**Kick-off: badminton rally robot**

Clubs and training centres want a partner that keeps a rally going when no second player is free. We will build a wheeled robot that returns shuttles with a racket. Each one is made to order, about 20 a year. It is a premium product: play comes before price, but 20 a year will not carry expensive tooling.

**Play**
- Indoors, on a level court. Longest run: 4 m in any direction, from rest to rest, within 2.2 s.
- The centre of the strings reaches 1.6 m above the floor. At heights from 0.4 to 1.0 m it reaches 1 m out from the robot's middle.
- The strongest stroke moves the strings at 20 m/s or more.
- Racket and shuttle together: 0.1 kg.
- Two hours' play without a cable, at an average draw of 400 W. Staff then have it ready for the next group within five minutes, without tools.

**The hall**
- Cameras on the court track shuttle and robot, and a server sends the data by 5 GHz radio. The cameras need two flat, upright markers, 165 mm square, facing away from the net. Their centres are at least 500 mm apart, and their top edges 240 to 260 mm above the floor.
- The robot rolls through a 900 mm doorway. Two people can lift it: 55 kg at most.

**People nearby**
- A stop on the robot and another in the minder's hand. No single fault in the stop circuit may keep the power on.
- From top speed it stops within 3 m.
- With the power cut, nothing that carries the racket may drop.
- At switch-on it is ready without moving to find its position.

The designer's answer:

**What a rally asks**

A 4 m run at 0.5 g takes 2 × √(4/4.9) = 1.8 s and peaks at √(4.9 × 4) = 4.4 m/s. For 50 kg that is 245 N at the floor. The hard part is doing this in any direction, with an arm held out, without lifting a wheel.

**Moving and staying upright**

1. **Four wheels, each steered and driven.** Two driven wheels on castors must turn the body first. The 0.4 s left for 90° needs about 120 Nm of yaw (roughly 3 kg m² × 41 rad/s²). Two wheels 315 mm out, carrying half the weight at a grip of 0.8, give 62 Nm. Mecanum wheels push with only two of four on a diagonal, so 0.8 of grip becomes 0.4 g. Steered wheels turn at most 90°, because they also run backwards: 0.1 s at 900°/s.

2. **A 630 mm square of wheels and a low shoulder.** The centre of mass is estimated at 357 mm, so 0.5 g moves the resultant 178 mm. The arm held out adds about 44 mm, which makes 222 mm. Wheels lift at 315 mm, and the controller keeps within 250 mm. The shoulder axis is at 620 mm. At 1 m, 12 kg would sit 380 mm higher and add 46 mm, which goes over the limit.

3. **A geared motor inside each wheel.** Driven directly, the 3.3 Nm peak of the motor gives 4 × 3.3/0.075 = 176 N, too little. A 6:1 planetary stage (12, 24 and 60 teeth) nests inside the stator. It gives 7.5 Nm rated, or 400 N for four wheels, and 18 Nm peak. The middle of the tyre lies within the width of the crossed roller bearing, so the wheel's weight hardly tilts it.

4. **Endless steering.** A slip ring in the hollow spindle feeds the wheel, so no cable has to be unwound in a rally. Gearhead and spur pair make 5.2 × 85/17 = 26:1. Scrubbing at twice the static load takes about 245 N × 0.8 × 10 mm = 2 Nm. A side force of 196 N at the floor puts about 1.3 kN on the lower of two 6807 bearings, which stand roughly 3 kN.

**An arm for a round racket**

5. **Five axes.** A stroke needs three coordinates for the strings and two angles for their face. The head is round, so turning it in its own plane gains nothing, and a sixth axis would only add mass at the wrist. The order is waist, shoulder, elbow, swing about the short link, and roll along the racket.

6. **Lengths.** The upper arm is 540 mm. The racket stands 114 mm beyond the elbow and is 625 mm long to the string centre. With the elbow bent 80° they line up: 540 + √(114² + 625²) = 1,175 mm.

7. **Torques.**

| Axis | Need | Rated / peak |
|---|---|---|
| Waist | sets the stroke's speed | 52 / 150 Nm |
| Shoulder | 4.1 kg taken at the elbow: 22 Nm to hold, 16 Nm to accelerate at 750°/s², plus the rotor | 51 / 150 Nm |
| Elbow | 0.1 kg × 0.635² × 52 rad/s² = 2 Nm, plus link, swing drive and cradle | 14 / 40 Nm |
| Swing | 0.1 kg × 0.625² × 105 rad/s² = 4 Nm, plus the cradle | 14 / 40 Nm |
| Roll | turns the racket about its own shaft | 2 / 4 Nm |

   Waist and shoulder share one motor design. The shoulder motor could give 6.8 × 50 = 340 Nm, so its driver must hold it to the reducer's 151 Nm.

8. **The fast stroke comes from the waist.** With the upper arm upright and the racket level, waist and swing turn about parallel axes: 26.2 rad/s × 0.63 m + 12.6 × 0.625 = 24 m/s.

9. **Structure.** The upper arm is a 45 × 2 mm carbon tube; 150 Nm bends it at 54 MPa. It is bonded and cross-pinned, so a failed bond cannot let it go. The elbow drive stays at the elbow. A belt from the shoulder would save about 0.6 kg there, some 15% of the arm's inertia, and add a belt to tension. In the elbow link, 40 Nm twists the plain 48 × 8 mm foot at 43 MPa, and more at the R1 edge of its boss. Fatigue must still be worked out there and at the tube's pin holes. An R20 cove leads that torque into the upright.

10. **Bearings take the bending.** A crossed roller bearing of 80 mm bore carries the turntable, so the waist reducer sees torque only. At the racket, a bearing block beyond the roll motor takes the side load of the stroke.

**Power, cables and stopping**

11. **Battery.** 48 V × 20 Ah = 960 Wh, against 800 Wh needed. The pack slides out through a rear opening, 110 mm wide and 126 mm high under its lintel, after two thumb screws, and is charged outside.

12. **Cables.** The waist turns ±150°, so two flat cables roll in a tray round its neck. The wrist's feed passes the shoulder as a clock spring and crosses the wrist in open loops.

13. **Stopping.** Button and radio receiver each open two channels of a safety relay. The drives brake at 0.5 g; after 1.5 s the relay cuts the power, whatever the software does. Each channel drops its own contactor, and the two lie in series: a single one could weld and leave 48 V on the drives. Braking starts at 245 N × 4.5 m/s = 1.1 kW, and the resistor, rated 200 W continuous, takes up to 2 kW for that second. Spring brakes hold waist (60 Nm) and shoulder (120 Nm).

14. **Known pose.** Steering and all five arm axes have absolute encoders on their outputs.

**Making 20 a year**

- **Milled 7075:** outriggers, wheel brackets, arm base, shoulder and idler plates, arm hub, elbow and racket brackets. The outrigger's trough is 38 mm deep, so its corners are R9 for a stout cutter.
- **Turned aluminium:** motor housings, rims, wheel hubs, steering spindles. The turntable is turned, then milled. Stator bore and bearing seat are cut in one chucking.
- **Steel gears and shafts:** turned; outer teeth are hobbed, and those of the ring gear broached. Sun and planets are case-hardened only 0.2 mm deep, to keep a tough core in module 0.8 teeth.
- **Laser-cut aluminium:** frame and belly plates, retainers, markers; battery tray and marker holders are also bent.
- **Printed ASA:** all covers, cable tray and reel. Moulds would not pay at this volume. Visible covers are filled and painted, the small steering caps only painted.
- **Tyres:** natural rubber, cured in a two-part mould that parts at the crown.
- **Posts:** sawn 30 × 30 profile, tapped at both ends.
- **Boards:** etched and reflowed; one driver design in two sizes.
- **Bought:** motors, reducers, bearings, brakes, encoders, slip rings, carbon tubes, racket head, battery, computer and safety parts.

**Assembly and service**

1. Build and solder each drive on the bench; fill the waist and shoulder reducers with oil.
2. Join wheel drives, brackets and steering heads to the outriggers.
3. Fit posts and computer to the frame plate. Bolt the outriggers between it and the belly plate, four M6 each; add supply and power board.
4. Build the waist on its arm base and set it on the four posts.
5. Fit shoulder plate, shoulder drive and upper arm. Slide the idler plate over its bearing with retaining compound, so no pressing force reaches the reducer.
6. Fit the elbow drive, lid first, and the elbow link on it; then the swing drive in the same way, the cradle and the racket.
7. Fit covers and markers, then the battery. Prove both stop channels and store the encoder zeros.

Covers come off with the arm in place, and drives unplug. Loosening the clamp frees the racket with its shaft.

**Check against the brief**

The brakes for wheels, elbow and swing called for below are not yet in the model that follows. Every one of them holds up its release.

| Target | Verdict |
|---|---|
| 4 m in 2.2 s | To be tested; 1.9 s calculated, plus the time to accelerate the steering |
| Strings at 1.6 m | Met: 1.79 m |
| 1 m out at 0.4 to 1.0 m | Met: 1.11 m at the worst height |
| 20 m/s | To be tested; 24 m/s calculated, in one pose. Whether the waist can reach 26.2 rad/s and stop again within its 300° must be worked out first |
| 0.1 kg racket and shuttle | Met: 60 g head, 20 g shaft and a 5 g shuttle |
| Two hours at 400 W | Met with a new pack: 2.4 h from nominal capacity; an aged pack must still hold 83% of it. Six more brakes, held open at 8 W each like the waist's, take 48 W: the average draw must be measured with them, as 448 W would leave 2.1 h, and an aged pack would then have to hold 93% |
| Ready in five minutes, no tools | No tools: met. Time to be tested, with a charged spare pack, which is bought separately |
| 900 mm doorway | Met: 795 mm over the markers, racket held up |
| 55 kg | To be weighed with the brakes to come; 50 kg without them leaves 5 kg |
| Markers and radio | Met: 165 mm square, 630 mm apart, tops at 252 mm. Radio to be tested across the court: the 5 GHz antenna hangs under the aluminium belly plate, and must move if the link breaks |
| Stop on the robot and in the minder's hand | Met: a button, and a radio receiver bought as a set with its hand transmitter, whose delay counts in the stopping test below |
| No single fault keeps power on | To be tested: two monitored channels each drop a contactor of their own. The two lie in series, so if one welds, the other still takes the 48 V off the drives, and both must prove open before each reset |
| Stop within 3 m | To be tested; 2.55 m from the 5 m/s that the motors can reach would leave only 0.09 s for the stop signal and the drives to respond. The wheel drivers therefore cap the speed at 4.5 m/s, just above the peak of a 4 m run: 2.1 m leaves 0.2 s, in which the wheel brakes to come must close too |
| Nothing drops | Missed in part: elbow and wrist have no brakes |
| No movement at switch-on | Met: absolute encoders on steering and all five arm axes |
| Premium cost, 20 a year | Not costed: parts and machining must be priced before release, with the tyre mould and the ring gear's broach spread over 20 a year |

**Trade-offs, and what must still change**

- After a stop command, elbow and swing come to rest under control before they lose torque, but can then sag to their buffered stops. If the supply itself fails, they drop at once. Brakes there would add mass to every stroke. Both joints must still get a spring-applied brake on the motor shaft, sized for the weight beyond it; stroke speed and shoulder torque then have to be worked out again.
- The fast stroke needs the upper arm upright and the base at a steady speed. At the limits that hold in any pose, the same stroke gives about 10 m/s.
- If the controller fails to brake, power stays on for 1.5 s: 6.8 m at top speed, and more while the wheels slow. The minder must keep the court clear. The wheels must get spring-applied brakes that close at the stop signal itself, as the wheel motors lose their torque, and slow the robot at about 0.5 g: locked wheels would take the resultant to 0.8 × 357 + 44 = 330 mm and lift. Room for them has to be found, and a stop in mid-stroke tested for tipping.
- There is no parking brake, so the robot needs a level floor. The wheel brakes will hold it too, but need a hand release for rolling it about.
- The steering's 6 / 16 Nm relies on the gearmotor's stated rating. A motor this small may give only about 4 Nm rated and 8 to 11 Nm peak; its data sheet must be checked before ordering.

design.py (build123d, millimetres) builds the pieces and their assembly, and ends with product, the parts list, where each made piece names the folder of its shop programs. Part 1 of 5:

FILE: design.py
"""Badminton rally robot: four steered and driven wheels under an X-shaped deck, and a five-axis racket arm."""

import functools
import math

from build123d import *


# ---------------------------------------------------------------- Stance; +y is toward the net
STEER, WAIST, LIFT, FOLD, SWING, TWIST = 29, 30, 50, 96, -15, 64

# ---------------------------------------------------------------- Fits and threads
EDGE = 0.5  # lead-in chamfer
SLIP = 0.05  # play of a pilot or a bonded seat, on its diameter
TIGHT = 0.03  # interference of a press fit
SEAT = 0.014  # interference of a bearing in its housing, N7
BONDED = 0.02  # play of a bearing's ring that slides into place with retaining compound
END_PLAY = 0.3  # behind the second bearing of a shaft, so that no stack of sizes clamps the balls
NIP = 0.3  # left under a flange, so that its screws clamp a bearing's ring
SEAM = 0.3  # gap between printed covers
PITCH = {2.5: 0.45, 3: 0.5, 4: 0.7, 5: 0.8, 6: 1, 8: 1.25}
CLEAR = {2.5: 2.9, 3: 3.4, 4: 4.5, 5: 5.5, 6: 6.6, 8: 9}
COUNTERBORE, COUNTERSINK = {3: 6, 5: 9.5, 6: 11}, {6: 13.5}
BALL_BEARING = {"685": (5, 11, 5), "688": (8, 16, 5), "6800": (10, 19, 5), "6802": (15, 24, 5),
                "6805": (25, 37, 7), "6807": (35, 47, 7), "6901": (12, 24, 6)}  # bore, outside, width; all sealed, 2RS
DOWEL, DOWEL_L, DOWEL_SUNK = 6, 16, 9
GEAR_DOWEL, WRIST_DOWEL, TUBE_PIN = (3, 10), (4, 12), 5  # diameter and length
DIAMOND_LAND, DIAMOND_FLANK = 0.3, 30  # what is left round of a diamond pin's head, as a share of its diameter, and the slope of its flanks
DIAMOND_PLAY, DIAMOND_RELIEF = 0.01, 0.4  # of its head, and the groove under it
MAGNET_D, MAGNET_T = 6, 2.5  # diametral, facing the driver's angle sensor
CUP_D, CUP_H, CUP_STEM, CUP_STEM_L = 8, 3.5, 4, 4  # the aluminium cup that holds it clear of its steel shaft
PEG_D, PEG_L, LONG_PEG_L, BUFFER_D, BUFFER_L = 8, 20, 45, 16, 9.5  # end stops: a hardened pin in a polyurethane sleeve
OVERRUN = 5  # degrees from the controller's limit to the stop

# ---------------------------------------------------------------- Leads: thin-wall FEP wire, 200 C
WIRE = {1: 1.8, 1.5: 2.2, 2.5: 2.7, 6: 4}  # outside diameter, by mm2
ROUND_CABLE, FLAT_CABLE, HEAVY_ROUND_CABLE, HEAVY_CABLE = 6.5, (10, 3), 10, (13, 4.5)  # two cores of 2.5 or, if heavy, 6 mm2, and four of 0.14 for CAN, RUN and KEEP
ENCODER_LEAD = 2
WRIST_PLUG_SIZE, REEL_PLUG_SIZE, PLUG_PLAY = (14, 22, 6), (14, 6, 18), 0.3
LOOP_SLOTS, LOOP_PLUG_L, LOOP_PLUG_TAIL = {"shoulder": (21, 11), "wrist": (14.5, 6.6)}, 34.5, 4  # each takes the right-angle socket at an end of a rolling cable, and its plug
LOOP_PLUG_IN = 3
LOOP_EAR, LOOP_EAR_W = (6, -2), 9  # the plug's screw, from the end of its slot
SPINDLE_PLUG_D, STEER_PLUG_D, ELBOW_PLUG_D, PHASE_HOLE = 12, 12, 16, 3.5

# ---------------------------------------------------------------- Drivers
BOARD_T, BOARD_GAP = 1.6, 3
BOARD_D, BOARD_PCD, BOARD_FLAT = 52, 45, 22
HEAVY_BOARD_D, HEAVY_BOARD_PCD, HEAVY_BOARD_FLAT = 82, 74, 35
WIRE_PADS = {BOARD_D: (6, (20.5, -20.5), 18.5, 2.4), HEAVY_BOARD_D: (8.8, (34.5,), 30, 3.6)}  # pitch, y of the supply in and out, x of the phases, hole
GAP_PADS, GAP_PAD_T = {BOARD_D: (10, 10, 30), HEAVY_BOARD_D: (15, 18, 46)}, 3.5  # under the bridges: x of the middle, width, length
ENCODER_SOCKET, HEAVY_ENCODER_SOCKET = (-15, 6), (-8, -15)
LID_D, LID_H, LID_PCD = 64, 13, 59
NOTCH_W, NOTCH_ROOF, NOTCH_CABLE = 16, 2.5, (3.6, 6.4)  # two cables leave a lid side by side: their y and z
HEAVY_NOTCH_W, HEAVY_NOTCH_AT, WHEEL_NOTCH_ROWS, PHASE_PITCH = 22, 105, (4, 7.8), 3  # the phases enter a wheel's lid under its feed
NOTCH_LEAD, HEAVY_NOTCH_LEAD = (0, 2.2), (-8.7, NOTCH_CABLE[1])  # y and z of the output encoder's lead
POWER_BOARD, POWER_HOLE_Y = (184, 90), 35
SOCKETS = {"rear left": ("top", -59), "coil": ("top", -42), "shoulder": ("top", -21), "waist": ("top", 0), "wrist": ("top", 20),
           "front left": ("top", 58), "battery": ("rear", 11), "rear right": ("rear", -17), "front right": ("front", 0), "relay": ("front", -19),
           "logic": ("bottom", -66), "resistor": ("bottom", 0), "thermostat": ("bottom", 37), "computer": ("bottom", 52), "sensor": ("bottom", 69)}  # edge of the power board, and place on it

# ---------------------------------------------------------------- Absolute encoders on the arm's outputs
WAIST_TRACK, LIFT_TRACK, WRIST_TRACK, READ_GAP = (108, 128, 2.5), (120, 128, 2), (45, 62, 3), 0.5  # magnetic rings: bore, outside, thickness
ARM_HEAD, ARM_HEAD_EAR, ARM_HEAD_FOOT = (10, 6, 19.5), 14, 2  # reads waist or shoulder with its nose
WRIST_HEAD, WRIST_HEAD_EAR, WRIST_HEAD_FOOT, BRIDGE_W, BRIDGE_T = (12, 8, 13), 9.5, 3.5, 9, 3  # reads elbow or swing with its side
TRACK_BOSS = 2  # lifts link and cradle over their rings and heads

# ---------------------------------------------------------------- Wheel; z runs outboard along the axle, y up
WHEEL_D, TYRE_W, TYRE_CROWN = 150, 38, 60
RIM_D, RIM_WALL, RIM_WEB, RIM_FACE, RIM_HUB_D = 133, 3, 14, 21, 88
RIM_HOLES, RIM_HOLE_D, RIM_HOLE_PCD = 10, 16, 108
RIM_PCD = 20
HUB_D, HUB_BORE, HUB_PCD = 100, 88.5, 94
HUB_JOINT, HUB_WALL, HUB_FACE = -31, -3.5, 2
FORK_W, FORK_OUT, FORK_LID, FORK_DISC = 36, -46, -41, -37
CROWN_LOW, CROWN_TOP, CROWN_SCREW, CROWN_PILOT = 81, 93, (11, 7), 16
LEAD_Y, LEAD_Z, LEAD_TURNS, LEAD_HOLE, CHANNEL_W = 57, -5.5, (-7, 0, 7), 7, 11  # way of the motor leads, 5 clear of the rotor
HUB_MODULE, SUN_TEETH, PLANET_TEETH, RING_TEETH, SUN_SHIFT = 0.8, 12, 24, 60, 0.3  # 6:1
HUB_CASE, HUB_GRIND = 0.2, 0.06  # case depth of sun and planets, whose teeth keep a tough core, and their grinding stock a side
PLANET_PCD = HUB_MODULE * (SUN_TEETH + PLANET_TEETH)
PLANET_Z, PLANET_W, PIN_D, NEEDLE_D = -20, 8, 5, 9
RING_D, RING_FLANGE, RING_PCD, RING_BACK = 60, 75, 68, -22
SHIELD_D, SHIELD_BORE, SHIELD_T = 52, 14.5, 2
HUB_BEARING, HUB_BEARING_Z = (30, 55, 10), -2  # crossed rollers RB3010
CARRIER_BACK, CARRIER_END = -11.7, 16
SUN_BEARING_Z = -34.5

# ---------------------------------------------------------------- Outrigger and steering; x runs outward from the steering axis
TRACK = 630
LEG = TRACK / math.sqrt(2)
BEAM_Z, BEAM_H, BEAM_W, BEAM_ROOT = 180, 42, 68, 100
BEAM_BOLTS, BEAM_BOLT_Y = (135, 210), 26  # distances from the middle of the robot
BEAM_DOWEL_SUNK = 11.5
STEER_MODULE, PINION_TEETH, GEAR_TEETH, GEARHEAD = 1, 17, 85, 5.2  # 26:1 in all
MOTOR_X = -STEER_MODULE * (PINION_TEETH + GEAR_TEETH) / 2
MOTOR_D, MOTOR_PCD, MOTOR_DECK = 42, 30, 4
RETAINER_T, RETAINER_PCD, RETAINER_BORE = 3, 57, 43
GEAR_Z, GEAR_W, GEAR_PCD, SPINDLE_TOP = 45, 6, 29, 41  # over the outrigger's underside
TAB_X, TAB_Y, TAB_Z, TAB_T = -72, 25, 60, 3  # holds the slip ring against turning
SLIP_RING_D, SLIP_RING_PCD, HEAD_X, ENCODER_BORE = 22, 30, -25, 40
STUB_D, SPINDLE_PLUG_Z, STEER_PLUG_Z, STEER_PLUG_X, TAB_PLUG_X = 8, (19, 33), (24, 46), -85.5, -47
DRIVER_X, FEED_X, FEED_D = -120, -280, 22

# ---------------------------------------------------------------- Deck
DECK_Z, DECK_TOP, DECK_W, DECK_HALF, DECK_TIP = 180.5, 248, 115, 190, 75
DECK_CHAMFER, DECK_WALL, DECK_SPLIT = 10, 2.5, -85
SPINE_W, SPINE_H = 76, 4
COVE_W, COVE_H, COVE_FALL = 20, 14, 25  # where each arm of the deck sweeps up into the pedestal
CAP_D, CAP_H, CAP_HOLE = 56, 7, 50
SIDE_SCREW = (-42, 211)
DECK_SCREW_X, DECK_SCREW_Y, DECK_SCREW_R, WING_SCREW, GUARD_D = -98, 27, 225, (174, 16), 91
MARKER, MARKER_T, MARKER_OUT, MARKER_TOP = 165, 3, 91, 252
HOLDER_W, HOLDER_DROP, HOLDER_BEND, STUD_Y, STUD_DROP = 50, 40, 3, 15, 28

# ---------------------------------------------------------------- Frame and supply
FRAME, FRAME_CORNER, FRAME_T, BELLY_T = 360, 36, 5, 3
FRAME_Z = BEAM_Z + BEAM_H
FLOOR_Z = FRAME_Z + FRAME_T
POST, POST_AT = 30, 82
BATTERY, TRAY_T, TRAY_LIP, SHEET_BEND, TRAY_RISE = (104, 260, 86), 2, 16, 2, 25  # the pack lies over the sill of the rear opening, and passes it
TRAY_Z = FLOOR_Z + TRAY_RISE
PAD, PAD_SQUEEZED, STOP_PLATE = (90, 10, 3), 2, (72, 26)  # foam on straps and tray; the angle behind the battery
STRAP_W, STRAP_Y, STRAP_FOOT, STRAP_SCREW, THUMB_SCREW = 22, 45, 77, 69, (24, -146)
COMPUTER, COMPUTER_SCREW = (110, 110, 38), (66, 22)
CONTACTOR_AT, FUSE_AT, LOGIC_FUSE_AT, RESISTOR_AT, IMU_AT, RECEIVER_AT = (-118, 18), (-132, -50), (-84, 0), (118, -16), (0, 0), (0, 146)
SECOND_CONTACTOR_AT = (-84, 136)  # in series with the first, should that one weld
EARS, RESISTOR_EARS, RELAY_EARS, EAR_T, IMU_EAR_T = 28, 50, 54, 3, 4
RELAY, RELAY_AT = (94, 100, 22.5), (0, 72)  # the safety relay lies under the battery tray
ANTENNA_AT, POWER_Z, CABLE_HOLE = (-105, -168), 305, (118, 52)
PLUG, PLUG_AT = (21, 26, 10), (-22, -BATTERY[1] / 2 - 8, 70)

# ---------------------------------------------------------------- Pedestal
PEDESTAL_TOP, PEDESTAL_WALL, PEDESTAL_BLEND, ARCH_PROUD = 525, 3, 9, 1.5
PEDESTAL_ROWS = [(166, 95), (166, 95), (163, 93), (156, 88), (143, 79), (122, 65)]  # half width and corner radius, at even steps
ARCH_OUTER = [(35, 220), (20, 315), (-22, 398), (-85, 446), (-135, 463), (-180, 467)]  # y, z
ARCH_INNER = [(-88, 220), (-98, 305), (-118, 365), (-146, 396), (-180, 405)]
CREASE = [(62, 220), (55, 300), (42, 355), (16, 404), (-40, 430)]  # a ledge on each flank, ahead of the arch
OPENING_W, OPENING_LOW, OPENING_TOP = 110, 250, 392
LINTEL_Y, LINTEL_T, LINTEL_Z, LINTEL_SCREW = -157, 4, 376, (44, 384)  # recessed in the top of the opening
STOP_Z, STOP_Y, STOP_LEAN, STOP_D, STOP_COLLAR = 497, -134, 20, 22, (29, 38, 4)  # the collar's bore, outside and height
HOOD_SEAM, HOOD_GAP, HOOD_FOOT = [(0, 460), (-60, 392)], 0.8, (45, -90)  # the top parts here, to come off with the arm in place
FOOT_AT, FOOT_W, FOOT_H = 154, 16, 11
SHELL_FEET, ARCH_FEET, REAR_FEET = [(55, FOOT_AT), (FOOT_AT, 58)], [(FOOT_AT, 10), (FOOT_AT, -60)], [(62, -FOOT_AT)]

# ---------------------------------------------------------------- Waist and shoulder drives; z runs toward the output
BIG_D, BIG_FLANGE, BIG_FLANGE_T, BIG_PCD, BIG_PILOT = 96, 116, 6, 106, 70
BIG_SEAT, DRIVE_PILOT_L = BIG_D + 1, 5  # only a band by the flange fits the seat; motor and lid pass it freely
BIG_STATOR, BIG_ROTOR_BORE, BIG_INPUT, BIG_TIE_PCD = 85, 32, 14, 90.5
BIG_BACK, BIG_SHIELD, BIG_BRAKE, BIG_BOARD, BIG_LID = -40, -44, -46, -65, -79
BRAKE_D, BRAKE_T, BRAKE_PCD, BRAKE_SHAFT, FLAT = 70, 13, 62, 12, 1
REDUCER_D, REDUCER_FLOAT = 90, 0.6  # the turntable centres the waist reducer, whose screws are tightened last
SEAL_D, SEAL_Z, O_RING, O_RING_SEAT = 21, (1, 4), (69, 1.5), (73.5, 1.2)  # they keep the oil in the reducer
SEAL_TRACK, SEAL_CONE, INPUT_FLAT = 15 - SLIP, (5.2, 6.5), (7, 18)  # the lip passes over the flat untouched, and a cone of 20 degrees opens it
OIL_PORTS, OIL_R, OIL_PLUG = (135, 315), 31, (4, 5)  # filler and vent; level and drain
PLANETARY_FLANGE, PLANETARY_OUT, PLANETARY_OUT_D, COUPLING_PCD = 28, 47, 63, 50  # output flange ISO 9409-1-50-7-M6
WAVE_FLANGE, WAVE_OUT, WAVE_OUT_D, WAVE_PCD = 8, 35, 70, 54
BASE_Z, BASE_T, BASE_W, BASE_SEAT = 458, 16, 200, 14
SLEW, SLEW_INNER_PCD, SLEW_OUTER_PCD = (80, 165, 22), 97, 148  # crossed rollers RU124X
COUPLING_D, COUPLING_H, DRIVE_PIN_PCD, COUPLING_GRIP = 70, 20, 58, 20
TABLE_Z = BASE_Z + BASE_SEAT + SLEW[2]
WAIST_TRAVEL, WAIST_PEG_R = 150 + OVERRUN, 67
BLOCK_W, BLOCK_NOSE, BLOCK_CORNER, BLOCK_FRONT, BLOCK_SCREW, BLOCK_DOWEL_X = 56, 64, 1.5, -84, (18, -92), 7
TABLE_NECK = 110
LOOP_Z, LOOP_FLOOR, LOOP_WALL, LOOP_RADII, LOOP_ANGLES = TABLE_Z + 1, 2, 14.5, (65.5, 78, 119), (0, 200)  # the tray of the two rolling cables
LOOP_GUARD, LOOP_GUARD_T = (145, 360), 2.5  # keeps the cables on the neck wherever their bends never come
LOOP_FEET, LOOP_FOOT_R, LOOP_ENTRIES = (10, 90, 180), 92, {"shoulder": (113.3, 187), "wrist": (110.5, 165)}  # radius and angle
TABLE_SLOTS = {"shoulder": (54.5, 109), "wrist": (58.5, 228)}  # the shoulder's plug is sunk in the neck, so that the wrist's cable wraps over it

# ---------------------------------------------------------------- Shoulder; z runs along its axis toward the cheek, y up
SHOULDER_Z, DRUM_D, DRUM_END, COVER_WALL = 620, 135, -106, 2.5
TABLE_D, TABLE_TOP, BAR_L, BAR_TOP, BAR_SCREW_Z, BAR_SCREWS, BAR_DOWELS = 150, 532, 91, 550, 541, (-37, 0, 37), (-17, 17)
FORK_GAP, MOTOR_PLATE_T, IDLER_PLATE_T = 27, 12, 10
PLATE_RELIEF = 0.5  # under the feet of both plates, so that their dowels alone set their height
NECK_W, NECK_END, NECK_WALL_H, CHEEK_W, CHEEK_TOP, CHEEK_CORNER, CHEEK_END, CHEEK_LEAN = 97, -68, 37.5, 114, 80, 26, 68, 4
VENT, VENT_PITCH, VENT_LEAN = (24, 3.5), 13, 12  # three slots in the end of the drum
COVER_SCREW_Y, LIFT_HEAD_Y, PLATE_NOTCH = -62, -63.5, (20, 69)  # the drive's leads pass the notch as it goes in: width, and depth from the axis
JOURNAL_END, JOURNAL_SLOT = 36, (18, 11)
REEL_D, REEL_FOOT, REEL_FLOOR, REEL_SCREW, SPIRAL_D, SPIRAL_TOP, SPIRAL_WALL = 46, (31, 34.5), (37.5, 39.5), 9, 100, 50, 2.5  # the wrist cable's clock spring
SPIRAL_EXIT, SPIRAL_SNOUT, SPIRAL_EARS = 194, 27, (50, 130, 290)
LIFT_RANGE, LIFT_PEG_R, LIFT_PEG_AT, LIFT_SLOT_W = (-OVERRUN, 150 + OVERRUN), 40, 35, 18
ARM_HUB_HALF, ARM_HUB_BORE, ARM_HUB_WEB, ARM_HUB_STEP = 26, 119, 12, DRUM_D / 2 + 1

# ---------------------------------------------------------------- Arm, wrist and racket
ARM, TUBE_D, TUBE_WALL = 540, 45, 2
SOCKET_D, SOCKET_DEPTH, ROOT_DEPTH, ROOT_SOCKET, TIP_SOCKET, TIP_LEAD = 50, 40, 60, 130, -105, -55
TUBE_PIN_IN = 20  # from the mouth of each socket
FOLD_TRAVEL, FOLD_PEG_R, SWING_TRAVEL, SWING_MIDDLE = 150 + OVERRUN, 52, 140, 75  # each way to the stops
SMALL_D, SMALL_FLANGE, SMALL_FLANGE_T, SMALL_PCD, SMALL_PILOT = LID_D, 77, 4, 71, 40
SMALL_SEAT, RING_GAP, WRIST_CLOCK = SMALL_D + 1, 18, 240  # a drive goes in with its leads in the gap of its ring, which its flange then bridges
SMALL_STATOR, SMALL_ROTOR_BORE, SMALL_INPUT, SMALL_BACK, SMALL_BOARD = 52, 18, 8, -24, -32
CYCLOID_FLANGE, CYCLOID_OUT, CYCLOID_PCD, CYCLOID_PILOT = 5, 20, 32, 16
WRIST_RING_D, ELBOW_RING = 78, (-19, 1)
LINK_Z = ELBOW_RING[1] + SMALL_FLANGE_T + CYCLOID_OUT + TRACK_BOSS
LINK_T, LINK_W, LINK_RING, SWING_OFFSET = 8, 48, (46, 58), 70
LINK_COVE, LINK_ROOT = 20, 1  # from the foot into the upright, and into the boss
SWING_X = LINK_RING[1] + SMALL_FLANGE_T + CYCLOID_OUT + TRACK_BOSS
CRADLE_T, CRADLE_WALL, CRADLE_TOP, CRADLE_W, TWIST_Z = 6, (31, 37), 54, 46, 30
TWIST_L, TWIST_PCD, TWIST_PILOT, TWIST_SHAFT = 66, 35, 19, 10
SUPPORT_X, SUPPORT_T, SUPPORT_W, SUPPORT_SCREW, ESC_SCREW = 95, 10, 32, 9, 8
CLAMP_D, CLAMP_X, CLAMP_L, CLAMP_STEP, CLAMP_SCREWS, CLAMP_SCREW_R, SLIT = 28, 41, 40, 16, (8, 28), 9.5, 2
SHAFT_D, SHAFT_END, RACKET, RACKET_D = 12, 435, 625, 195

X, Y, Z = Vector(1, 0, 0), Vector(0, 1, 0), Vector(0, 0, 1)
BELOW, ABOVE = (Align.CENTER, Align.CENTER, Align.MAX), (Align.CENTER, Align.CENTER, Align.MIN)


# ================================================================ Features

noted = []
FEATURES = {}  # turned outline, holes and seats of each piece, for its programs


def piece(make):
    """Builds a piece once, and keeps the list of its features."""
    @functools.wraps(make)
    @functools.cache
    def built(*sizes):
        noted.clear()
        part = make(*sizes)
        FEATURES[make.__name__] = list(noted)
        return part
    return built


def ring(count, circle, z=0, start=0, centre=(0, 0)):
    """Points on a pitch circle about z."""
    return [Vector(*centre, z) + (X * circle / 2).rotate(Axis.Z, start + 360 * k / count) for k in range(count)]


def polar(r, angle, z=0):
    return (X * r).rotate(Axis.Z, angle) + Z * z


def both(points, z):
    """The points and their mirror images across x = 0."""
    return [Vector(side * x, y, z) for x, y in points for side in (1, -1)]


def facing(point, out):
    """The place at a point whose z looks along out."""
    return Plane(origin=point, x_dir=Y if abs(out.X) > 0.9 else X - out * out.X, z_dir=out).location


def placed(place, points):
    return [(place * Pos(p)).position for p in points]


def stepped(outside, inside=None, edge=EDGE):
    """Half section of a turned piece, its corners chamfered. outside, inside: the first z, then (diameter, z) for each step,
    or (diameter, start, z) for one that a cone leads to."""
    def side(steps):
        z, out = steps[0], []
        for d, *start, end in steps[1:]:
            out, z = out + [Vector(d / 2, *start or [z]), Vector(d / 2, end)], end
        return out
    corners = side(outside) + side(inside or [outside[0], (0, outside[-1][1])])[::-1]
    points = []
    for a, b, c in zip(corners[-1:] + corners, corners, corners[1:] + corners[:1]):
        cut = min(edge, 0.35 * (a - b).length, 0.35 * (c - b).length)
        convex = (b - a).cross(c - b).Z > 0 and b.X > 0 and cut > 0.12
        points += [b + (a - b).normalized() * cut, b + (c - b).normalized() * cut] if convex else [b]
    noted.append(dict(kind="turned", points=[(p.X, p.Y) for p in points]))
    return Face(Wire.make_polygon([(p.X, 0, p.Y) for p in points]))


def sink(points, out, d, depth):
    with Locations(*[facing(p, out) for p in points]):
        Cylinder(d / 2, depth, align=BELOW, mode=Mode.SUBTRACT)


def drilled(points, out, d, depth, kind="drill", **more):
    """Plain holes that enter at the points, on a face that looks along out."""
    sink(points, out, d, depth)
    noted.extend(dict(kind=kind, at=Vector(p), out=out, d=d, depth=depth, **more) for p in points)


def counterbored(points, out, m, depth, seat):
    """Clearance holes for cap screws whose heads bear at the depth seat."""
    drilled(points, out, CLEAR[m], depth)
    drilled(points, out, COUNTERBORE[m], seat, "counterbore")


def countersunk(points, out, m, depth):
    drilled(points, out, CLEAR[m], depth, "countersink")
    with Locations(*[facing(p, out) for p in points]):
        Cone(m / 2, COUNTERSINK[m] / 2, (COUNTERSINK[m] - m) / 2, align=BELOW, mode=Mode.SUBTRACT)


def tapped(points, out, m, depth, passage=0):
    """Metric threads, drilled three pitches deeper, or on as a passage."""
    core = passage or depth + 3 * PITCH[m]
    drilled(points, out, m, depth, "tap", core=core, passage=passage)
    sink(points, out, m - PITCH[m], core)


def bored(point, out, d, depth):
    """A bearing seat or pilot bore, with its lead-in."""
    drilled([point], out, d, depth, "bore")
    with Locations(facing(point, out)):
        Cone(d / 2, d / 2 + EDGE, EDGE, align=BELOW, mode=Mode.SUBTRACT)


def hollow_corners(sketch):
    """The inside corners of an outline: a cutter leaves them round."""
    round_about = lambda v, face: sum(face.is_inside(Vector(v) + p) for p in ring(16, 0.4, start=7))
    return [v for face in sketch.faces() for v in face.vertices() if round_about(v, face) > 8]


def board_screws(z, pcd=BOARD_PCD, turn=0, centre=(0, 0)):
    return ring(3, pcd, z, turn + 60, centre)


def board_seat(z, out, thread, d=BOARD_D, pcd=BOARD_PCD, turn=0, centre=(0, 0)):
    """A shallow pocket under a driver board, which lies on three tapped lugs."""
    screws = board_screws(z, pcd, turn, centre)
    with BuildSketch(mode=Mode.PRIVATE) as pocket:
        Circle(d / 2 + 0.5)
        with PolarLocations(pcd / 2 + 4, 3, turn + 60):
            SlotCenterToCenter(8, 6, mode=Mode.SUBTRACT)
        fillet([v for v in pocket.vertices() if Vector(v).length > d / 2], 2.2)
    extrude(Pos(*centre, z) * pocket.sketch_local, BOARD_GAP, dir=-out, mode=Mode.SUBTRACT)
    tapped(screws, out, 2.5, thread)


def gear(module, teeth, shift=0, backlash=0.08, addendum=1, dedendum=1.25, turn=0):
    """Outline of involute teeth, 20 degrees; a tooth stands on x."""
    angle, pitch_r = math.radians(20), module * teeth / 2
    base_r, tip_r, root_r = pitch_r * math.cos(angle), pitch_r + module * (addendum + shift), pitch_r - module * (dedendum - shift)
    involute = lambda a: math.tan(a) - a
    half = lambda r: math.degrees((module * (math.pi / 2 + 2 * shift * math.tan(angle)) - backlash) / (2 * pitch_r)
                                  + involute(angle) - involute(math.acos(min(base_r / r, 1))))
    low = max(root_r, base_r)
    radii, edges = [low, (low + tip_r) / 2, tip_r], []
    at = lambda k, r, side: (X * r).rotate(Axis.Z, turn + 360 * k / teeth + side * half(r))
    for k in range(teeth):
        rise, fall = [at(k, r, -1) for r in radii], [at(k, r, 1) for r in radii[::-1]]
        gap = [fall[-1], *([at(k, root_r, 1), at(k + 1, root_r, -1)] if root_r < low else []), at(k + 1, low, -1)]
        edges += [Edge.make_three_point_arc(*rise), Edge.make_line(rise[-1], fall[0]), Edge.make_three_point_arc(*fall)]
        edges += [Edge.make_line(a, b) for a, b in zip(gap, gap[1:])]
    return Face(Wire(edges))


def tooth_gaps(module, teeth, z, width, shift=0):
    """Cuts the teeth into a turned blank."""
    blank = Face(Wire.make_circle(module * (teeth / 2 + 3)))
    extrude(Pos(0, 0, z) * (blank - gear(module, teeth, shift, addendum=1.1)), width, dir=Z, mode=Mode.SUBTRACT)


def flat(d, z0, z1):
    """A driving flat on the +x side of a shaft."""
    with Locations((d / 2 - FLAT, 0, z0)):
        Box(d, 2 * d, z1 - z0, align=(Align.MIN, Align.CENTER, Align.MIN), mode=Mode.SUBTRACT)


def d_section(d):
    """The bore that takes a shaft with a flat."""
    with BuildSketch(mode=Mode.PRIVATE) as section:
        Circle((d + SLIP) / 2)
        with Locations((d / 2 - FLAT + SLIP / 2, 0)):
            Rectangle(d, 2 * d, align=(Align.MIN, Align.CENTER), mode=Mode.SUBTRACT)
    return section.sketch_local


def d_bore(d, z0, z1):
    extrude(Pos(0, 0, z0) * d_section(d), z1 - z0, dir=Z, mode=Mode.SUBTRACT)


def cup_seat(end, other_end):
    """The inside of a rotor shaft: a blind hole for the stem of its magnet holder."""
    return [end, (CUP_STEM, end + CUP_STEM_L + 0.5), (0, other_end)]


@piece
def make_magnet_holder():
    with BuildPart() as cup:
        revolve(stepped([0, (CUP_D, CUP_H), (CUP_STEM - SLIP, CUP_H + CUP_STEM_L)], [0, (MAGNET_D + SLIP, MAGNET_T), (0, CUP_H + CUP_STEM_L)], 0.2), Axis.Z)
    return cup.part


# ================================================================ Wheel and in-wheel drive

HUB_SCREWS, RING_SCREWS = ring(6, HUB_PCD, FORK_DISC), ring(4, RING_PCD, HUB_FACE, 45)
RIM_SCREWS = ring(5, RIM_PCD, RIM_FACE, 90)
CROWN_SCREWS = [Vector(i * CROWN_SCREW[0], CROWN_LOW, j * CROWN_SCREW[1]) for i in (1, -1) for j in (1, -1)]
HUB_BEARING_END = HUB_BEARING_Z + HUB_BEARING[2]
HUB_SPIGOT = SUN_BEARING_Z + BALL_BEARING["688"][2]
HUB_LEADS = [Y.rotate(Axis.Z, turn) for turn in LEAD_TURNS]
SUN_JOURNAL = BALL_BEARING["685"][0] - BONDED  # slides into its bearing, and is bonded there


def level(points, z):
    return [Vector(p.X, p.Y, z) for p in points]


def tyre_section():
    """Crowned tread with round shoulders."""
    shoulder = WHEEL_D / 2 - TYRE_CROWN + math.sqrt(TYRE_CROWN ** 2 - (TYRE_W / 2) ** 2)
    with BuildSketch(Plane.XZ, mode=Mode.PRIVATE) as section:
        with BuildLine():
            Polyline((shoulder, TYRE_W / 2), (RIM_D / 2, TYRE_W / 2), (RIM_D / 2, -TYRE_W / 2), (shoulder, -TYRE_W / 2))
            ThreePointArc((shoulder, -TYRE_W / 2), (WHEEL_D / 2, 0), (shoulder, TYRE_W / 2))
        make_face()
        fillet(section.vertices().group_by(Axis.X)[-1], 4)
    return section.sketch


@piece
def make_tyre():
    with BuildPart() as tyre:
        revolve(tyre_section(), Axis.Z)
    return tyre.part


@piece
def make_rim():
    """Its screws clamp it, the spacer and the bearing's inner ring against the carrier's shoulder."""
    with BuildPart() as rim:
        revolve(stepped([-TYRE_W / 2, (RIM_D - 2 * SLIP, TYRE_W / 2), (RIM_HUB_D, RIM_FACE)],
                        [-TYRE_W / 2, (RIM_D - 2 * RIM_WALL, RIM_WEB), (HUB_BEARING[0] + SLIP, CARRIER_END + END_PLAY), (0, RIM_FACE)]), Axis.Z)
        drilled(ring(RIM_HOLES, RIM_HOLE_PCD, TYRE_W / 2), Z, RIM_HOLE_D, TYRE_W / 2 - RIM_WEB)
        drilled(RIM_SCREWS, Z, CLEAR[4], RIM_FACE - CARRIER_END)
    return rim.part


@piece
def make_hub_spacer():
    with BuildPart() as spacer:
        revolve(stepped([HUB_BEARING_END, (38, RIM_WEB)], [HUB_BEARING_END, (HUB_BEARING[0] + 2 * SLIP, RIM_WEB)]), Axis.Z)
    return spacer.part


@piece
def make_hub_housing():
    """The bearing's split outer ring stands proud of its seat, and the ring gear's flange clamps it against the lip."""
    lip, step = HUB_BEARING_END + 2, HUB_BEARING_Z + NIP
    with BuildPart() as housing:
        revolve(stepped([HUB_JOINT, (HUB_D, HUB_FACE), (61, lip)],
                        [HUB_JOINT, (HUB_BORE, HUB_WALL), (RING_FLANGE, step), (HUB_BEARING[1] - SEAT, HUB_BEARING_END), (49, lip)]), Axis.Z)
        tapped(level(HUB_SCREWS, HUB_JOINT), -Z, 3, 7.5)
        drilled(RING_SCREWS, Z, CLEAR[3], HUB_FACE - step)
        for out in HUB_LEADS:
            drilled([out * HUB_D / 2 + Z * LEAD_Z], out, PHASE_HOLE, 7)
    return housing.part


def ring_teeth():
    """The room inside the ring gear."""
    return gear(HUB_MODULE, RING_TEETH, -SUN_SHIFT, backlash=-0.1, addendum=1.25, dedendum=0.8, turn=180 / RING_TEETH)


@piece
def make_ring_gear():
    """The stator is bonded round it; its flange clamps the output bearing."""
    with BuildPart() as annulus:
        revolve(stepped([RING_BACK - SHIELD_T, (RING_D - SLIP, -12), (RING_D + 1.6, -7), (RING_FLANGE - SLIP, HUB_BEARING_Z)],
                        [RING_BACK - SHIELD_T, (SHIELD_D, RING_BACK), (45.6, -10), (50.4, HUB_BEARING_Z)], 0.3), Axis.Z)
        extrude(Pos(0, 0, RING_BACK) * ring_teeth(), 13, dir=Z, mode=Mode.SUBTRACT)
        tapped(level(RING_SCREWS, HUB_BEARING_Z), Z, 3, 5)
    return annulus.part


@piece
def make_gear_shield():
    """Closes the back of the ring gear down to a gap seal on the rotor hub, and so keeps the grease out of the motor."""
    with BuildPart() as shield:
        Cylinder(SHIELD_D / 2 - 2 * SLIP, SHIELD_T, align=ABOVE)
        drilled([Z * SHIELD_T], Z, SHIELD_BORE, SHIELD_T)
    return shield.part


@piece
def make_sun_shaft():
    """Knurled between its rear journal and its teeth."""
    tip, end = HUB_MODULE * (SUN_TEETH + 2 + 2 * SUN_SHIFT), FORK_LID + BOARD_GAP + CUP_H
    with BuildPart() as sun:
        revolve(stepped([end, (8, -21), (tip, -12.2), (6.6, CARRIER_BACK), (SUN_JOURNAL, CARRIER_BACK + 5)],
                        cup_seat(end, CARRIER_BACK + 5), 0.3), Axis.Z)
        tooth_gaps(HUB_MODULE, SUN_TEETH, -21, 8.8, SUN_SHIFT)
    return sun.part


@piece
def make_rotor_hub():
    """Pressed on the sun shaft's knurl; the magnet ring is bonded to its rim."""
    with BuildPart() as hub:
        revolve(stepped([HUB_SPIGOT, (10.4, -28.5), (87, -26.5), (82 - SLIP, -25), (14, -21)], [HUB_SPIGOT, (8 - TIGHT, -21)], 0.3), Axis.Z)
        drilled(ring(6, 50, -25), Z, 18, 3.5)
    return hub.part


@piece
def make_planet():
    tip = HUB_MODULE * (PLANET_TEETH + 2 - 2 * SUN_SHIFT)
    with BuildPart() as planet:
        revolve(stepped([0, (tip, PLANET_W)], [0, (NEEDLE_D - SEAT, PLANET_W)], 0.3), Axis.Z)
        tooth_gaps(HUB_MODULE, PLANET_TEETH, 0, PLANET_W, -SUN_SHIFT)
    return planet.part


@piece
def make_planet_pin():
    with BuildPart() as pin:
        revolve(stepped([-1.3, (8, -0.1), (PIN_D, CARRIER_BACK - PLANET_Z + 6)], edge=0.3), Axis.Z)
    return pin.part


@piece
def make_carrier():
    with BuildPart() as carrier:
        revolve(stepped([CARRIER_BACK, (39, HUB_BEARING_Z), (HUB_BEARING[0], CARRIER_END)],
                        [CARRIER_BACK, (BALL_BEARING["685"][1] - SEAT, CARRIER_BACK + 5 + END_PLAY), (8.5, CARRIER_BACK + 6), (0, CARRIER_END)]), Axis.Z)
        drilled(ring(3, PLANET_PCD, CARRIER_BACK), -Z, PIN_D - TIGHT, 6.5, "ream")
        tapped(level(RIM_SCREWS, CARRIER_END), Z, 4, 10.5)
    return carrier.part


@piece
def make_wheel_bracket():
    """One-sided fork: back of the motor, seat of its driver, and crown under the steering spindle."""
    lift = (Align.CENTER, Align.MIN)
    with BuildPart() as fork:
        with BuildSketch(Plane.XY.offset(FORK_DISC)) as back:
            Circle(HUB_D / 2)
            Rectangle(FORK_W, CROWN_TOP, align=lift)
            fillet(hollow_corners(back), 10)
        extrude(amount=HUB_JOINT - FORK_DISC)
        with BuildSketch(Plane.XY.offset(FORK_LID)) as boss:
            Circle(LID_D / 2 + 1)
            Rectangle(FORK_W, CROWN_TOP, align=lift)
            fillet(hollow_corners(boss), 5.5)
        extrude(amount=FORK_DISC - FORK_LID)
        with BuildSketch(Plane.XY.offset(FORK_OUT)):
            with Locations((0, LID_D / 2 + 2)):
                Rectangle(FORK_W, CROWN_TOP - LID_D / 2 - 2, align=lift)
            Rectangle(CHANNEL_W, CROWN_TOP, align=lift, mode=Mode.SUBTRACT)
        extrude(amount=FORK_LID - FORK_OUT)
        with Locations((0, 0, HUB_JOINT)):
            Cylinder((HUB_BORE - SLIP) / 2, HUB_SPIGOT - HUB_JOINT, align=ABOVE)
        with BuildSketch(Plane.XZ.offset(-CROWN_TOP)):
            Circle(FORK_W / 2)
            Rectangle(FORK_W, -HUB_JOINT, align=(Align.CENTER, Align.MAX))
        extrude(amount=CROWN_TOP - CROWN_LOW)
        with BuildSketch(Plane.XZ.offset(-CROWN_TOP)):
            with Locations((0, FORK_OUT / 2 - 2)):
                SlotCenterToCenter(-FORK_OUT + 4, CHANNEL_W, rotation=90)
        extrude(amount=9, mode=Mode.SUBTRACT)
        bored(Y * CROWN_TOP, Y, CROWN_PILOT, 2.5)
        drilled([p + Y * (CROWN_TOP - CROWN_LOW) for p in CROWN_SCREWS], Y, CLEAR[5], CROWN_TOP - CROWN_LOW)
        board_seat(FORK_LID, -Z, HUB_SPIGOT - FORK_LID, turn=90)
        tapped(board_screws(FORK_LID, LID_PCD, 90), -Z, 2.5, HUB_SPIGOT - FORK_LID)
        bored(Z * HUB_SPIGOT, Z, BALL_BEARING["688"][1] - SEAT, BALL_BEARING["688"][2])
        drilled([Z * HUB_SPIGOT], Z, 13, HUB_SPIGOT - FORK_LID - BOARD_GAP)
        drilled(HUB_SCREWS, -Z, CLEAR[3], HUB_JOINT - FORK_DISC)
        drilled([Vector(0, LEAD_Y, FORK_LID)], -Z, LEAD_HOLE, HUB_JOINT - FORK_LID)
    return fork.part


def driver_lid(d, pcd, height, m, notch, turn=0):
    """Cup over a driver board; the cables leave by the notch in its rim."""
    with BuildPart() as lid:
        revolve(stepped([0, (d, height)], [0, (2 * pcd - d, height - 1.5), (0, height)]), Axis.Z)
        drilled(board_screws(height, pcd), Z, CLEAR[m], height)
        with PolarLocations(d / 2, 1, turn):
            Box(d / 3, notch, height - NOTCH_ROOF, align=ABOVE, mode=Mode.SUBTRACT)
    return lid.part


@piece
def make_driver_lid():
    return driver_lid(LID_D, LID_PCD, LID_H, 2.5, NOTCH_W)


def driver_board(d, pcd, flat_at):
    """Round board; the motor leads come up past its flat."""
    with BuildPart() as board:
        with BuildSketch():
            Circle(d / 2)
            with Locations((flat_at, 0)):
                Rectangle(d, d, align=(Align.MIN, Align.CENTER), mode=Mode.SUBTRACT)
        extrude(amount=BOARD_T)
        drilled(board_screws(BOARD_T, pcd), Z, 2.7, BOARD_T)
        pitch, supply, phases, hole = WIRE_PADS[d]
        with Locations([(x, y) for x in (-pitch, 0) for y in supply] + [(phases, k * pitch) for k in (-1, 0, 1)]):
            Hole(hole / 2)
    return board.part


@piece
def make_driver_board():
    return driver_board(BOARD_D, BOARD_PCD, BOARD_FLAT)


# ================================================================ Outrigger and steering head; z = 0 is the outrigger's underside

RETAINER_SCREWS = ring(4, RETAINER_PCD, -RETAINER_T, 45)
MOTOR_SCREWS = ring(4, MOTOR_PCD, BEAM_H, 45, (MOTOR_X, 0))
GEAR_SCREWS = ring(5, GEAR_PCD, GEAR_Z + GEAR_W + 1)
GEAR_DOWELS = [polar(GEAR_PCD / 2, angle, SPINDLE_TOP) for angle in (36, 180)]
TAB_SCREWS = [Vector(TAB_X, side * TAB_Y, TAB_Z + TAB_T) for side in (1, -1)]
HEAD_SCREWS = [Vector(HEAD_X, side * 6, TAB_Z + TAB_T) for side in (1, -1)]
SLIP_RING_SCREWS = ring(2, SLIP_RING_PCD, TAB_Z + TAB_T, 90)
BEAM_SCREWS = [Vector(r - LEG, side * BEAM_BOLT_Y, BEAM_H) for r in BEAM_BOLTS for side in (1, -1)]
BEAM_DOWELS = [Vector(sum(BEAM_BOLTS) / 2 - LEG, side * BEAM_BOLT_Y, BEAM_H) for side in (1, -1)]
DECK_SCREWS = [Vector(DECK_SCREW_X, side * DECK_SCREW_Y, BEAM_H) for side in (1, -1)]
STEER_BEARING = BALL_BEARING["6807"]
STEER_SEAT = BEAM_H - 3
SPINDLE_FOOT = WHEEL_D / 2 + CROWN_TOP - BEAM_Z
PINION_HUB, PINION_BORE = GEAR_Z + GEAR_W + 1, 6


@piece
def make_outrigger():
    """Beam with a cable trough, and the seats of steering bearings, motor and driver."""
    right = (Align.MAX, Align.CENTER)
    with BuildPart() as beam:
        with BuildSketch():
            Rectangle(LEG - BEAM_ROOT, BEAM_W, align=right)
            Circle(BEAM_W / 2)
        extrude(amount=BEAM_H)
        with BuildSketch(Plane.XY.offset(BEAM_H)):
            with Locations((DRIVER_X - 32, 0)):
                RectangleRounded(70, BEAM_W - 10, 9, align=right)
                RectangleRounded(LEG - BEAM_ROOT + DRIVER_X - 38, 36, 9, align=right)
        extrude(amount=4 - BEAM_H, mode=Mode.SUBTRACT)
        with BuildSketch():
            with Locations((DRIVER_X + 38, 0)):
                RectangleRounded(64, BEAM_W - 10, 9, align=right)
            with Locations((MOTOR_X, 0)):
                Rectangle(40, 20, align=right)
        extrude(amount=BEAM_H - 9, mode=Mode.SUBTRACT)
        sink([X * MOTOR_X], -Z, MOTOR_D + 2, BEAM_H - MOTOR_DECK)
        bored(Vector(), -Z, STEER_BEARING[1] - SEAT, STEER_SEAT)
        sink([Vector()], -Z, RETAINER_BORE, BEAM_H)
        bored(Vector(MOTOR_X, 0, BEAM_H - MOTOR_DECK), -Z, 20 + SLIP, MOTOR_DECK)
        tapped(level(RETAINER_SCREWS, 0), -Z, 4, 9)
        drilled(MOTOR_SCREWS, Z, CLEAR[3], MOTOR_DECK)
        tapped(level(TAB_SCREWS, BEAM_H), Z, 4, 10.5)
        tapped(DECK_SCREWS, Z, 4, 9)
        board_seat(BEAM_H, Z, 9, centre=(DRIVER_X, 0))
        drilled([Vector(STEER_PLUG_X, 0, BEAM_H)], Z, STEER_PLUG_D, 9)
        drilled([Vector(DRIVER_X + 33, 14, BEAM_H)], Z, 8, 9)
        drilled(BEAM_SCREWS, Z, CLEAR[6], BEAM_H)
        drilled(BEAM_DOWELS, Z, DOWEL - TIGHT, BEAM_DOWEL_SUNK, "ream")
        for side in (Y, -Y):
            tapped([Vector(SIDE_SCREW[0], 0, SIDE_SCREW[1] - BEAM_Z) + side * BEAM_W / 2], side, 4, 8.5)
    return beam.part


@piece
def make_steering_spindle():
    with BuildPart() as spindle:
        revolve(stepped([SPINDLE_FOOT - 2, (CROWN_PILOT - SLIP, SPINDLE_FOOT), (38.5, 0), (STEER_BEARING[0], SPINDLE_TOP)],
                        [SPINDLE_FOOT - 2, (SPINDLE_PLUG_D, SPINDLE_PLUG_Z[1]), (SLIP_RING_D + 1, SPINDLE_TOP)]), Axis.Z)
        tapped([Vector(p.Z, p.X, SPINDLE_FOOT) for p in CROWN_SCREWS], -Z, 5, 10)
        tapped(level(GEAR_SCREWS, SPINDLE_TOP), Z, 3, 7.5)
        drilled(GEAR_DOWELS, Z, GEAR_DOWEL[0] - TIGHT, GEAR_DOWEL[1] / 2, "ream")
    return spindle.part


@piece
def make_bearing_spacer():
    low, high = STEER_BEARING[2], STEER_SEAT - STEER_BEARING[2]
    with BuildPart() as spacer:
        revolve(stepped([low, (STEER_BEARING[1] - 2 * SLIP, high)], [low, (RETAINER_BORE, high)], 0.3), Axis.Z)
    return spacer.part


def retainer_outline():
    with BuildSketch(mode=Mode.PRIVATE) as outline:
        Circle(BEAM_W / 2 + 1)
        Circle(RETAINER_BORE / 2, mode=Mode.SUBTRACT)
    return outline.sketch_local


@piece
def make_bearing_retainer():
    with BuildPart() as retainer:
        extrude(retainer_outline(), -RETAINER_T)
        drilled(level(RETAINER_SCREWS, 0), Z, CLEAR[4], RETAINER_T)
    return retainer.part


def angle_section(corners, thickness, radius):
    """Section of a bent strip: the corners of its outer face, seen with the metal to the right."""
    path = [Vector(*c) for c in corners]
    ways = [(b - a).normalized() for a, b in zip(path, path[1:])]
    rights = [w.cross(Z) * thickness for w in ways]
    other = [p + r for p, r in zip(path, [rights[0], *(a + b for a, b in zip(rights, rights[1:])), rights[-1]])]
    face = Face(Wire.make_polygon(path + other[::-1]))
    for a, b, outer, inner in zip(ways, ways[1:], path[1:], other[1:]):
        for corner, r in zip((outer, inner) if a.cross(b).Z < 0 else (inner, outer), (radius + thickness, radius)):
            face = face.fillet_2d(r, [face.vertices().sort_by_distance(corner)[0]])
    return face


@piece
def make_marker_holder():
    """Takes the place of the bearing retainer on the rear outriggers."""
    with BuildPart() as holder:
        extrude(retainer_outline(), -RETAINER_T)
        extrude(Plane.XZ * angle_section([(RETAINER_BORE / 2 + 1, 0), (MARKER_OUT, 0), (MARKER_OUT, -HOLDER_DROP)], RETAINER_T, HOLDER_BEND), HOLDER_W / 2, both=True)
        drilled(ring(4, RETAINER_PCD), Z, CLEAR[4], RETAINER_T)
        drilled([Vector(MARKER_OUT, side * STUD_Y, -STUD_DROP) for side in (1, -1)], X, CLEAR[4], RETAINER_T)
    return holder.part


MARKER_STUDS = [Vector(side * STUD_Y, BEAM_Z - STUD_DROP - MARKER_TOP + MARKER / 2, MARKER_T) for side in (1, -1)]


@piece
def make_marker():
    with BuildPart() as marker:
        with BuildSketch():
            RectangleRounded(MARKER, MARKER, 4)
        extrude(amount=MARKER_T)
        drilled(MARKER_STUDS, Z, 4, MARKER_T)
    return marker.part


@piece
def make_steering_gear():
    """Dowelled and screwed to the end of the spindle; its hub keeps the spindle in when the robot is lifted, and its spigot centres the encoder ring."""
    low, top = STEER_SEAT + END_PLAY, GEAR_Z + GEAR_W
    with BuildPart() as wheel:
        revolve(stepped([low, (38.5, GEAR_Z), (STEER_MODULE * (GEAR_TEETH + 2), top), (ENCODER_BORE - SLIP, top + 1)],
                        [low, (STEER_BEARING[0] + SLIP, SPINDLE_TOP), (SLIP_RING_D + 1, top + 1)], 0.3), Axis.Z)
        tooth_gaps(STEER_MODULE, GEAR_TEETH, GEAR_Z, GEAR_W)
        drilled(GEAR_SCREWS, Z, CLEAR[3], top + 1 - SPINDLE_TOP)
        drilled(GEAR_DOWELS, -Z, GEAR_DOWEL[0] + SEAT, top + 1 - SPINDLE_TOP, "ream")
        drilled(ring(10, 67, top), Z, 10, GEAR_W)
    return wheel.part


@piece
def make_steering_pinion():
    """The flat in its bore carries the torque, and a set screw takes up the play."""
    low, top = GEAR_Z - 0.5, PINION_HUB + 6.5
    with BuildPart() as pinion:
        revolve(stepped([low, (STEER_MODULE * (PINION_TEETH + 2), PINION_HUB), (14, top)], edge=0.3), Axis.Z)
        tooth_gaps(STEER_MODULE, PINION_TEETH, low, PINION_HUB - low)
        drilled([Vector(-FLAT / 2, 0, top)], Z, PINION_BORE - FLAT, top - low)
        d_bore(PINION_BORE, low, top)
        tapped([Vector(7, 0, PINION_HUB + 3.2)], X, 3, 5)
    return pinion.part

@piece
def make_slip_ring_tab():
    with BuildPart() as tab:
        with BuildSketch(Plane.XY.offset(TAB_Z)) as outline:
            SlotCenterPoint((TAB_X / 2 + 10, 0), (0, 0), 38)
            with Locations((TAB_X, 0)):
                SlotCenterToCenter(2 * TAB_Y, 14, rotation=90)
                Rectangle(30, 38, align=(Align.MIN, Align.CENTER))
            fillet(hollow_corners(outline), 3)
        extrude(amount=TAB_T)
        drilled([Z * (TAB_Z + TAB_T)], Z, SLIP_RING_D + 0.3, TAB_T)
        drilled(TAB_SCREWS, Z, CLEAR[4], TAB_T)
        drilled(HEAD_SCREWS, Z, 3, TAB_T)
        tapped(SLIP_RING_SCREWS, Z, 2.5, TAB_T)
    return tab.part


# ================================================================ Deck covers; x runs outward from the steering axis, z from the floor

WING_SCREWS = [Vector(at).rotate(Axis.Z, -45) - X * LEG for at in (WING_SCREW, WING_SCREW[::-1])]


def deck_slab(inset, rise=0):
    """One arm of the X, with chamfered edges; with rise, the chamfers run on over the deck's top."""
    half, mid = DECK_W / 2 - inset, (DECK_HALF - inset) * math.sqrt(2)
    side = [(DECK_TIP - inset, half), (mid - half - LEG, half), (mid / 2 - 30 - LEG, mid / 2 + 30)]
    with BuildPart(mode=Mode.PRIVATE) as slab:
        with BuildSketch(Plane.XY.offset(DECK_Z - inset)) as plan:
            Polygon(*[(x, -y) for x, y in side[::-1]], *side, (-LEG, side[-1][1]), (-LEG, -side[-1][1]), align=None)
            fillet(plan.vertices().group_by(Axis.X)[-2], 90 + inset)
            fillet(plan.vertices().group_by(Axis.X)[-1], 40 - inset)
        extrude(amount=DECK_TOP + rise - DECK_Z)
        rim = slab.edges().group_by(Axis.Z)[-1].filter_by(lambda e: e.center().X > side[-1][0])
        chamfer(rim, DECK_CHAMFER + rise - 0.6 * inset)
    return slab.part


@functools.cache
def deck_body(inset):
    """The arm with its raised spine."""
    with BuildPart() as body:
        add(deck_slab(inset))
        rows = [(DECK_TOP, SPINE_W), (DECK_TOP + SPINE_H, SPINE_W - 4 * SPINE_H)]
        for z, width in rows:
            with BuildSketch(Plane.XY.offset(z - inset)):
                SlotCenterPoint((BEAM_ROOT / 2 - LEG / 2, 0), (0, 0), width - inset)
        loft(ruled=True)
    return body.part


def deck_cove():
    """Blend round a corner of the pedestal; it falls away to both sides, and ends flush with the deck's chamfers."""
    half, corner = PEDESTAL_ROWS[0]
    centre, r = Vector((half - corner) * math.sqrt(2) - LEG, 0, DECK_TOP), corner + ARCH_PROUD + 2.5
    with BuildPart(mode=Mode.PRIVATE) as cove:
        with BuildSketch(Plane.XZ.shift_origin(centre)):
            with BuildLine():
                Polyline((r, COVE_H), (0, COVE_H), (0, -1), (r + COVE_W, -1), (r + COVE_W, 0.3))
                RadiusArc((r + COVE_W, 0.3), (r, COVE_H), 1.5 * COVE_W)
            make_face()
        revolve(axis=Axis(centre, Z))
        split(bisect_by=Plane(origin=centre + Vector(r + 1, 0, COVE_H), z_dir=Z.rotate(Axis.Y, -COVE_FALL)), keep=Keep.BOTTOM)
        add(deck_slab(0, COVE_H + 1), mode=Mode.INTERSECT)
    return cove.part


@piece
def make_deck_cover():
    reach, apex = DECK_SPLIT - SEAM / 2, SEAM / math.sqrt(2) - LEG
    half, corner = PEDESTAL_ROWS[0]
    with BuildPart() as cover:
        add(deck_body(0))
        add(deck_cove())
        add(deck_body(DECK_WALL), mode=Mode.SUBTRACT)
        with Locations(Vector(DECK_SCREW_R - LEG, 0, FLOOR_Z)):
            Cylinder(6.5, DECK_TOP + SPINE_H - 1 - FLOOR_Z, align=ABOVE)
        with Locations(*level(DECK_SCREWS, FRAME_Z)):
            Cylinder(6.5, DECK_TOP + 2 - FRAME_Z, align=ABOVE)
        with Locations(*level(WING_SCREWS, FLOOR_Z)):
            Cylinder(5.3, DECK_TOP - 1 - FLOOR_Z, align=ABOVE)
        for points, floor, m in (([X * (DECK_SCREW_R - LEG)], FLOOR_Z, 4), (DECK_SCREWS, FRAME_Z, 4), (WING_SCREWS, FLOOR_Z, 3)):
            sink(level(points, floor + 40), Z, 2 * m + 1, 37)
            sink(level(points, floor + 3), Z, CLEAR[m], 3)
        with BuildSketch():
            Polygon((apex, 0), (reach, apex - reach), (reach, reach - apex), align=None)
            with Locations((-LEG, 0)):
                RectangleRounded(2 * (half + ARCH_PROUD + 0.5), 2 * (half + ARCH_PROUD + 0.5), corner + ARCH_PROUD + 0.5, rotation=45, mode=Mode.SUBTRACT)
        extrude(amount=PEDESTAL_TOP, mode=Mode.INTERSECT)
    return cover.part


@piece
def make_corner_cover():
    with BuildPart() as cover:
        add(deck_body(0))
        add(deck_body(DECK_WALL), mode=Mode.SUBTRACT)
        split(bisect_by=Plane.YZ.offset(DECK_SPLIT + SEAM / 2))
        sink([Z * (DECK_TOP + SPINE_H)], Z, CAP_HOLE, 8)
        with BuildSketch(Plane.XY.offset(FRAME_Z - 12)):  # keeps fingers from the gear
            Circle(GUARD_D / 2 + 2)
            Circle(GUARD_D / 2, mode=Mode.SUBTRACT)
            Polygon((0, 0), (-GUARD_D, 1.25 * GUARD_D), (-GUARD_D, -1.25 * GUARD_D), align=None, mode=Mode.SUBTRACT)
        extrude(amount=DECK_TOP - FRAME_Z + 11)
        for side in (Y, -Y):
            foot = Vector(SIDE_SCREW[0], 0, SIDE_SCREW[1]) + side * BEAM_W / 2
            with Locations(facing(foot, side)):
                Cylinder(8, (DECK_W - BEAM_W) / 2 - 1, align=ABOVE)
            sink([foot + side * 30], side, 11, 27)
            sink([foot + side * 3], side, CLEAR[4], 3)
    return cover.part


@piece
def make_steering_cap():
    with BuildPart() as cap:
        revolve(stepped([-DECK_WALL, (CAP_HOLE - 0.2, 0), (CAP_D, CAP_H)], [-DECK_WALL, (CAP_HOLE - 4, CAP_H - 2), (0, CAP_H)], 1), Axis.Z)
    return cap.part
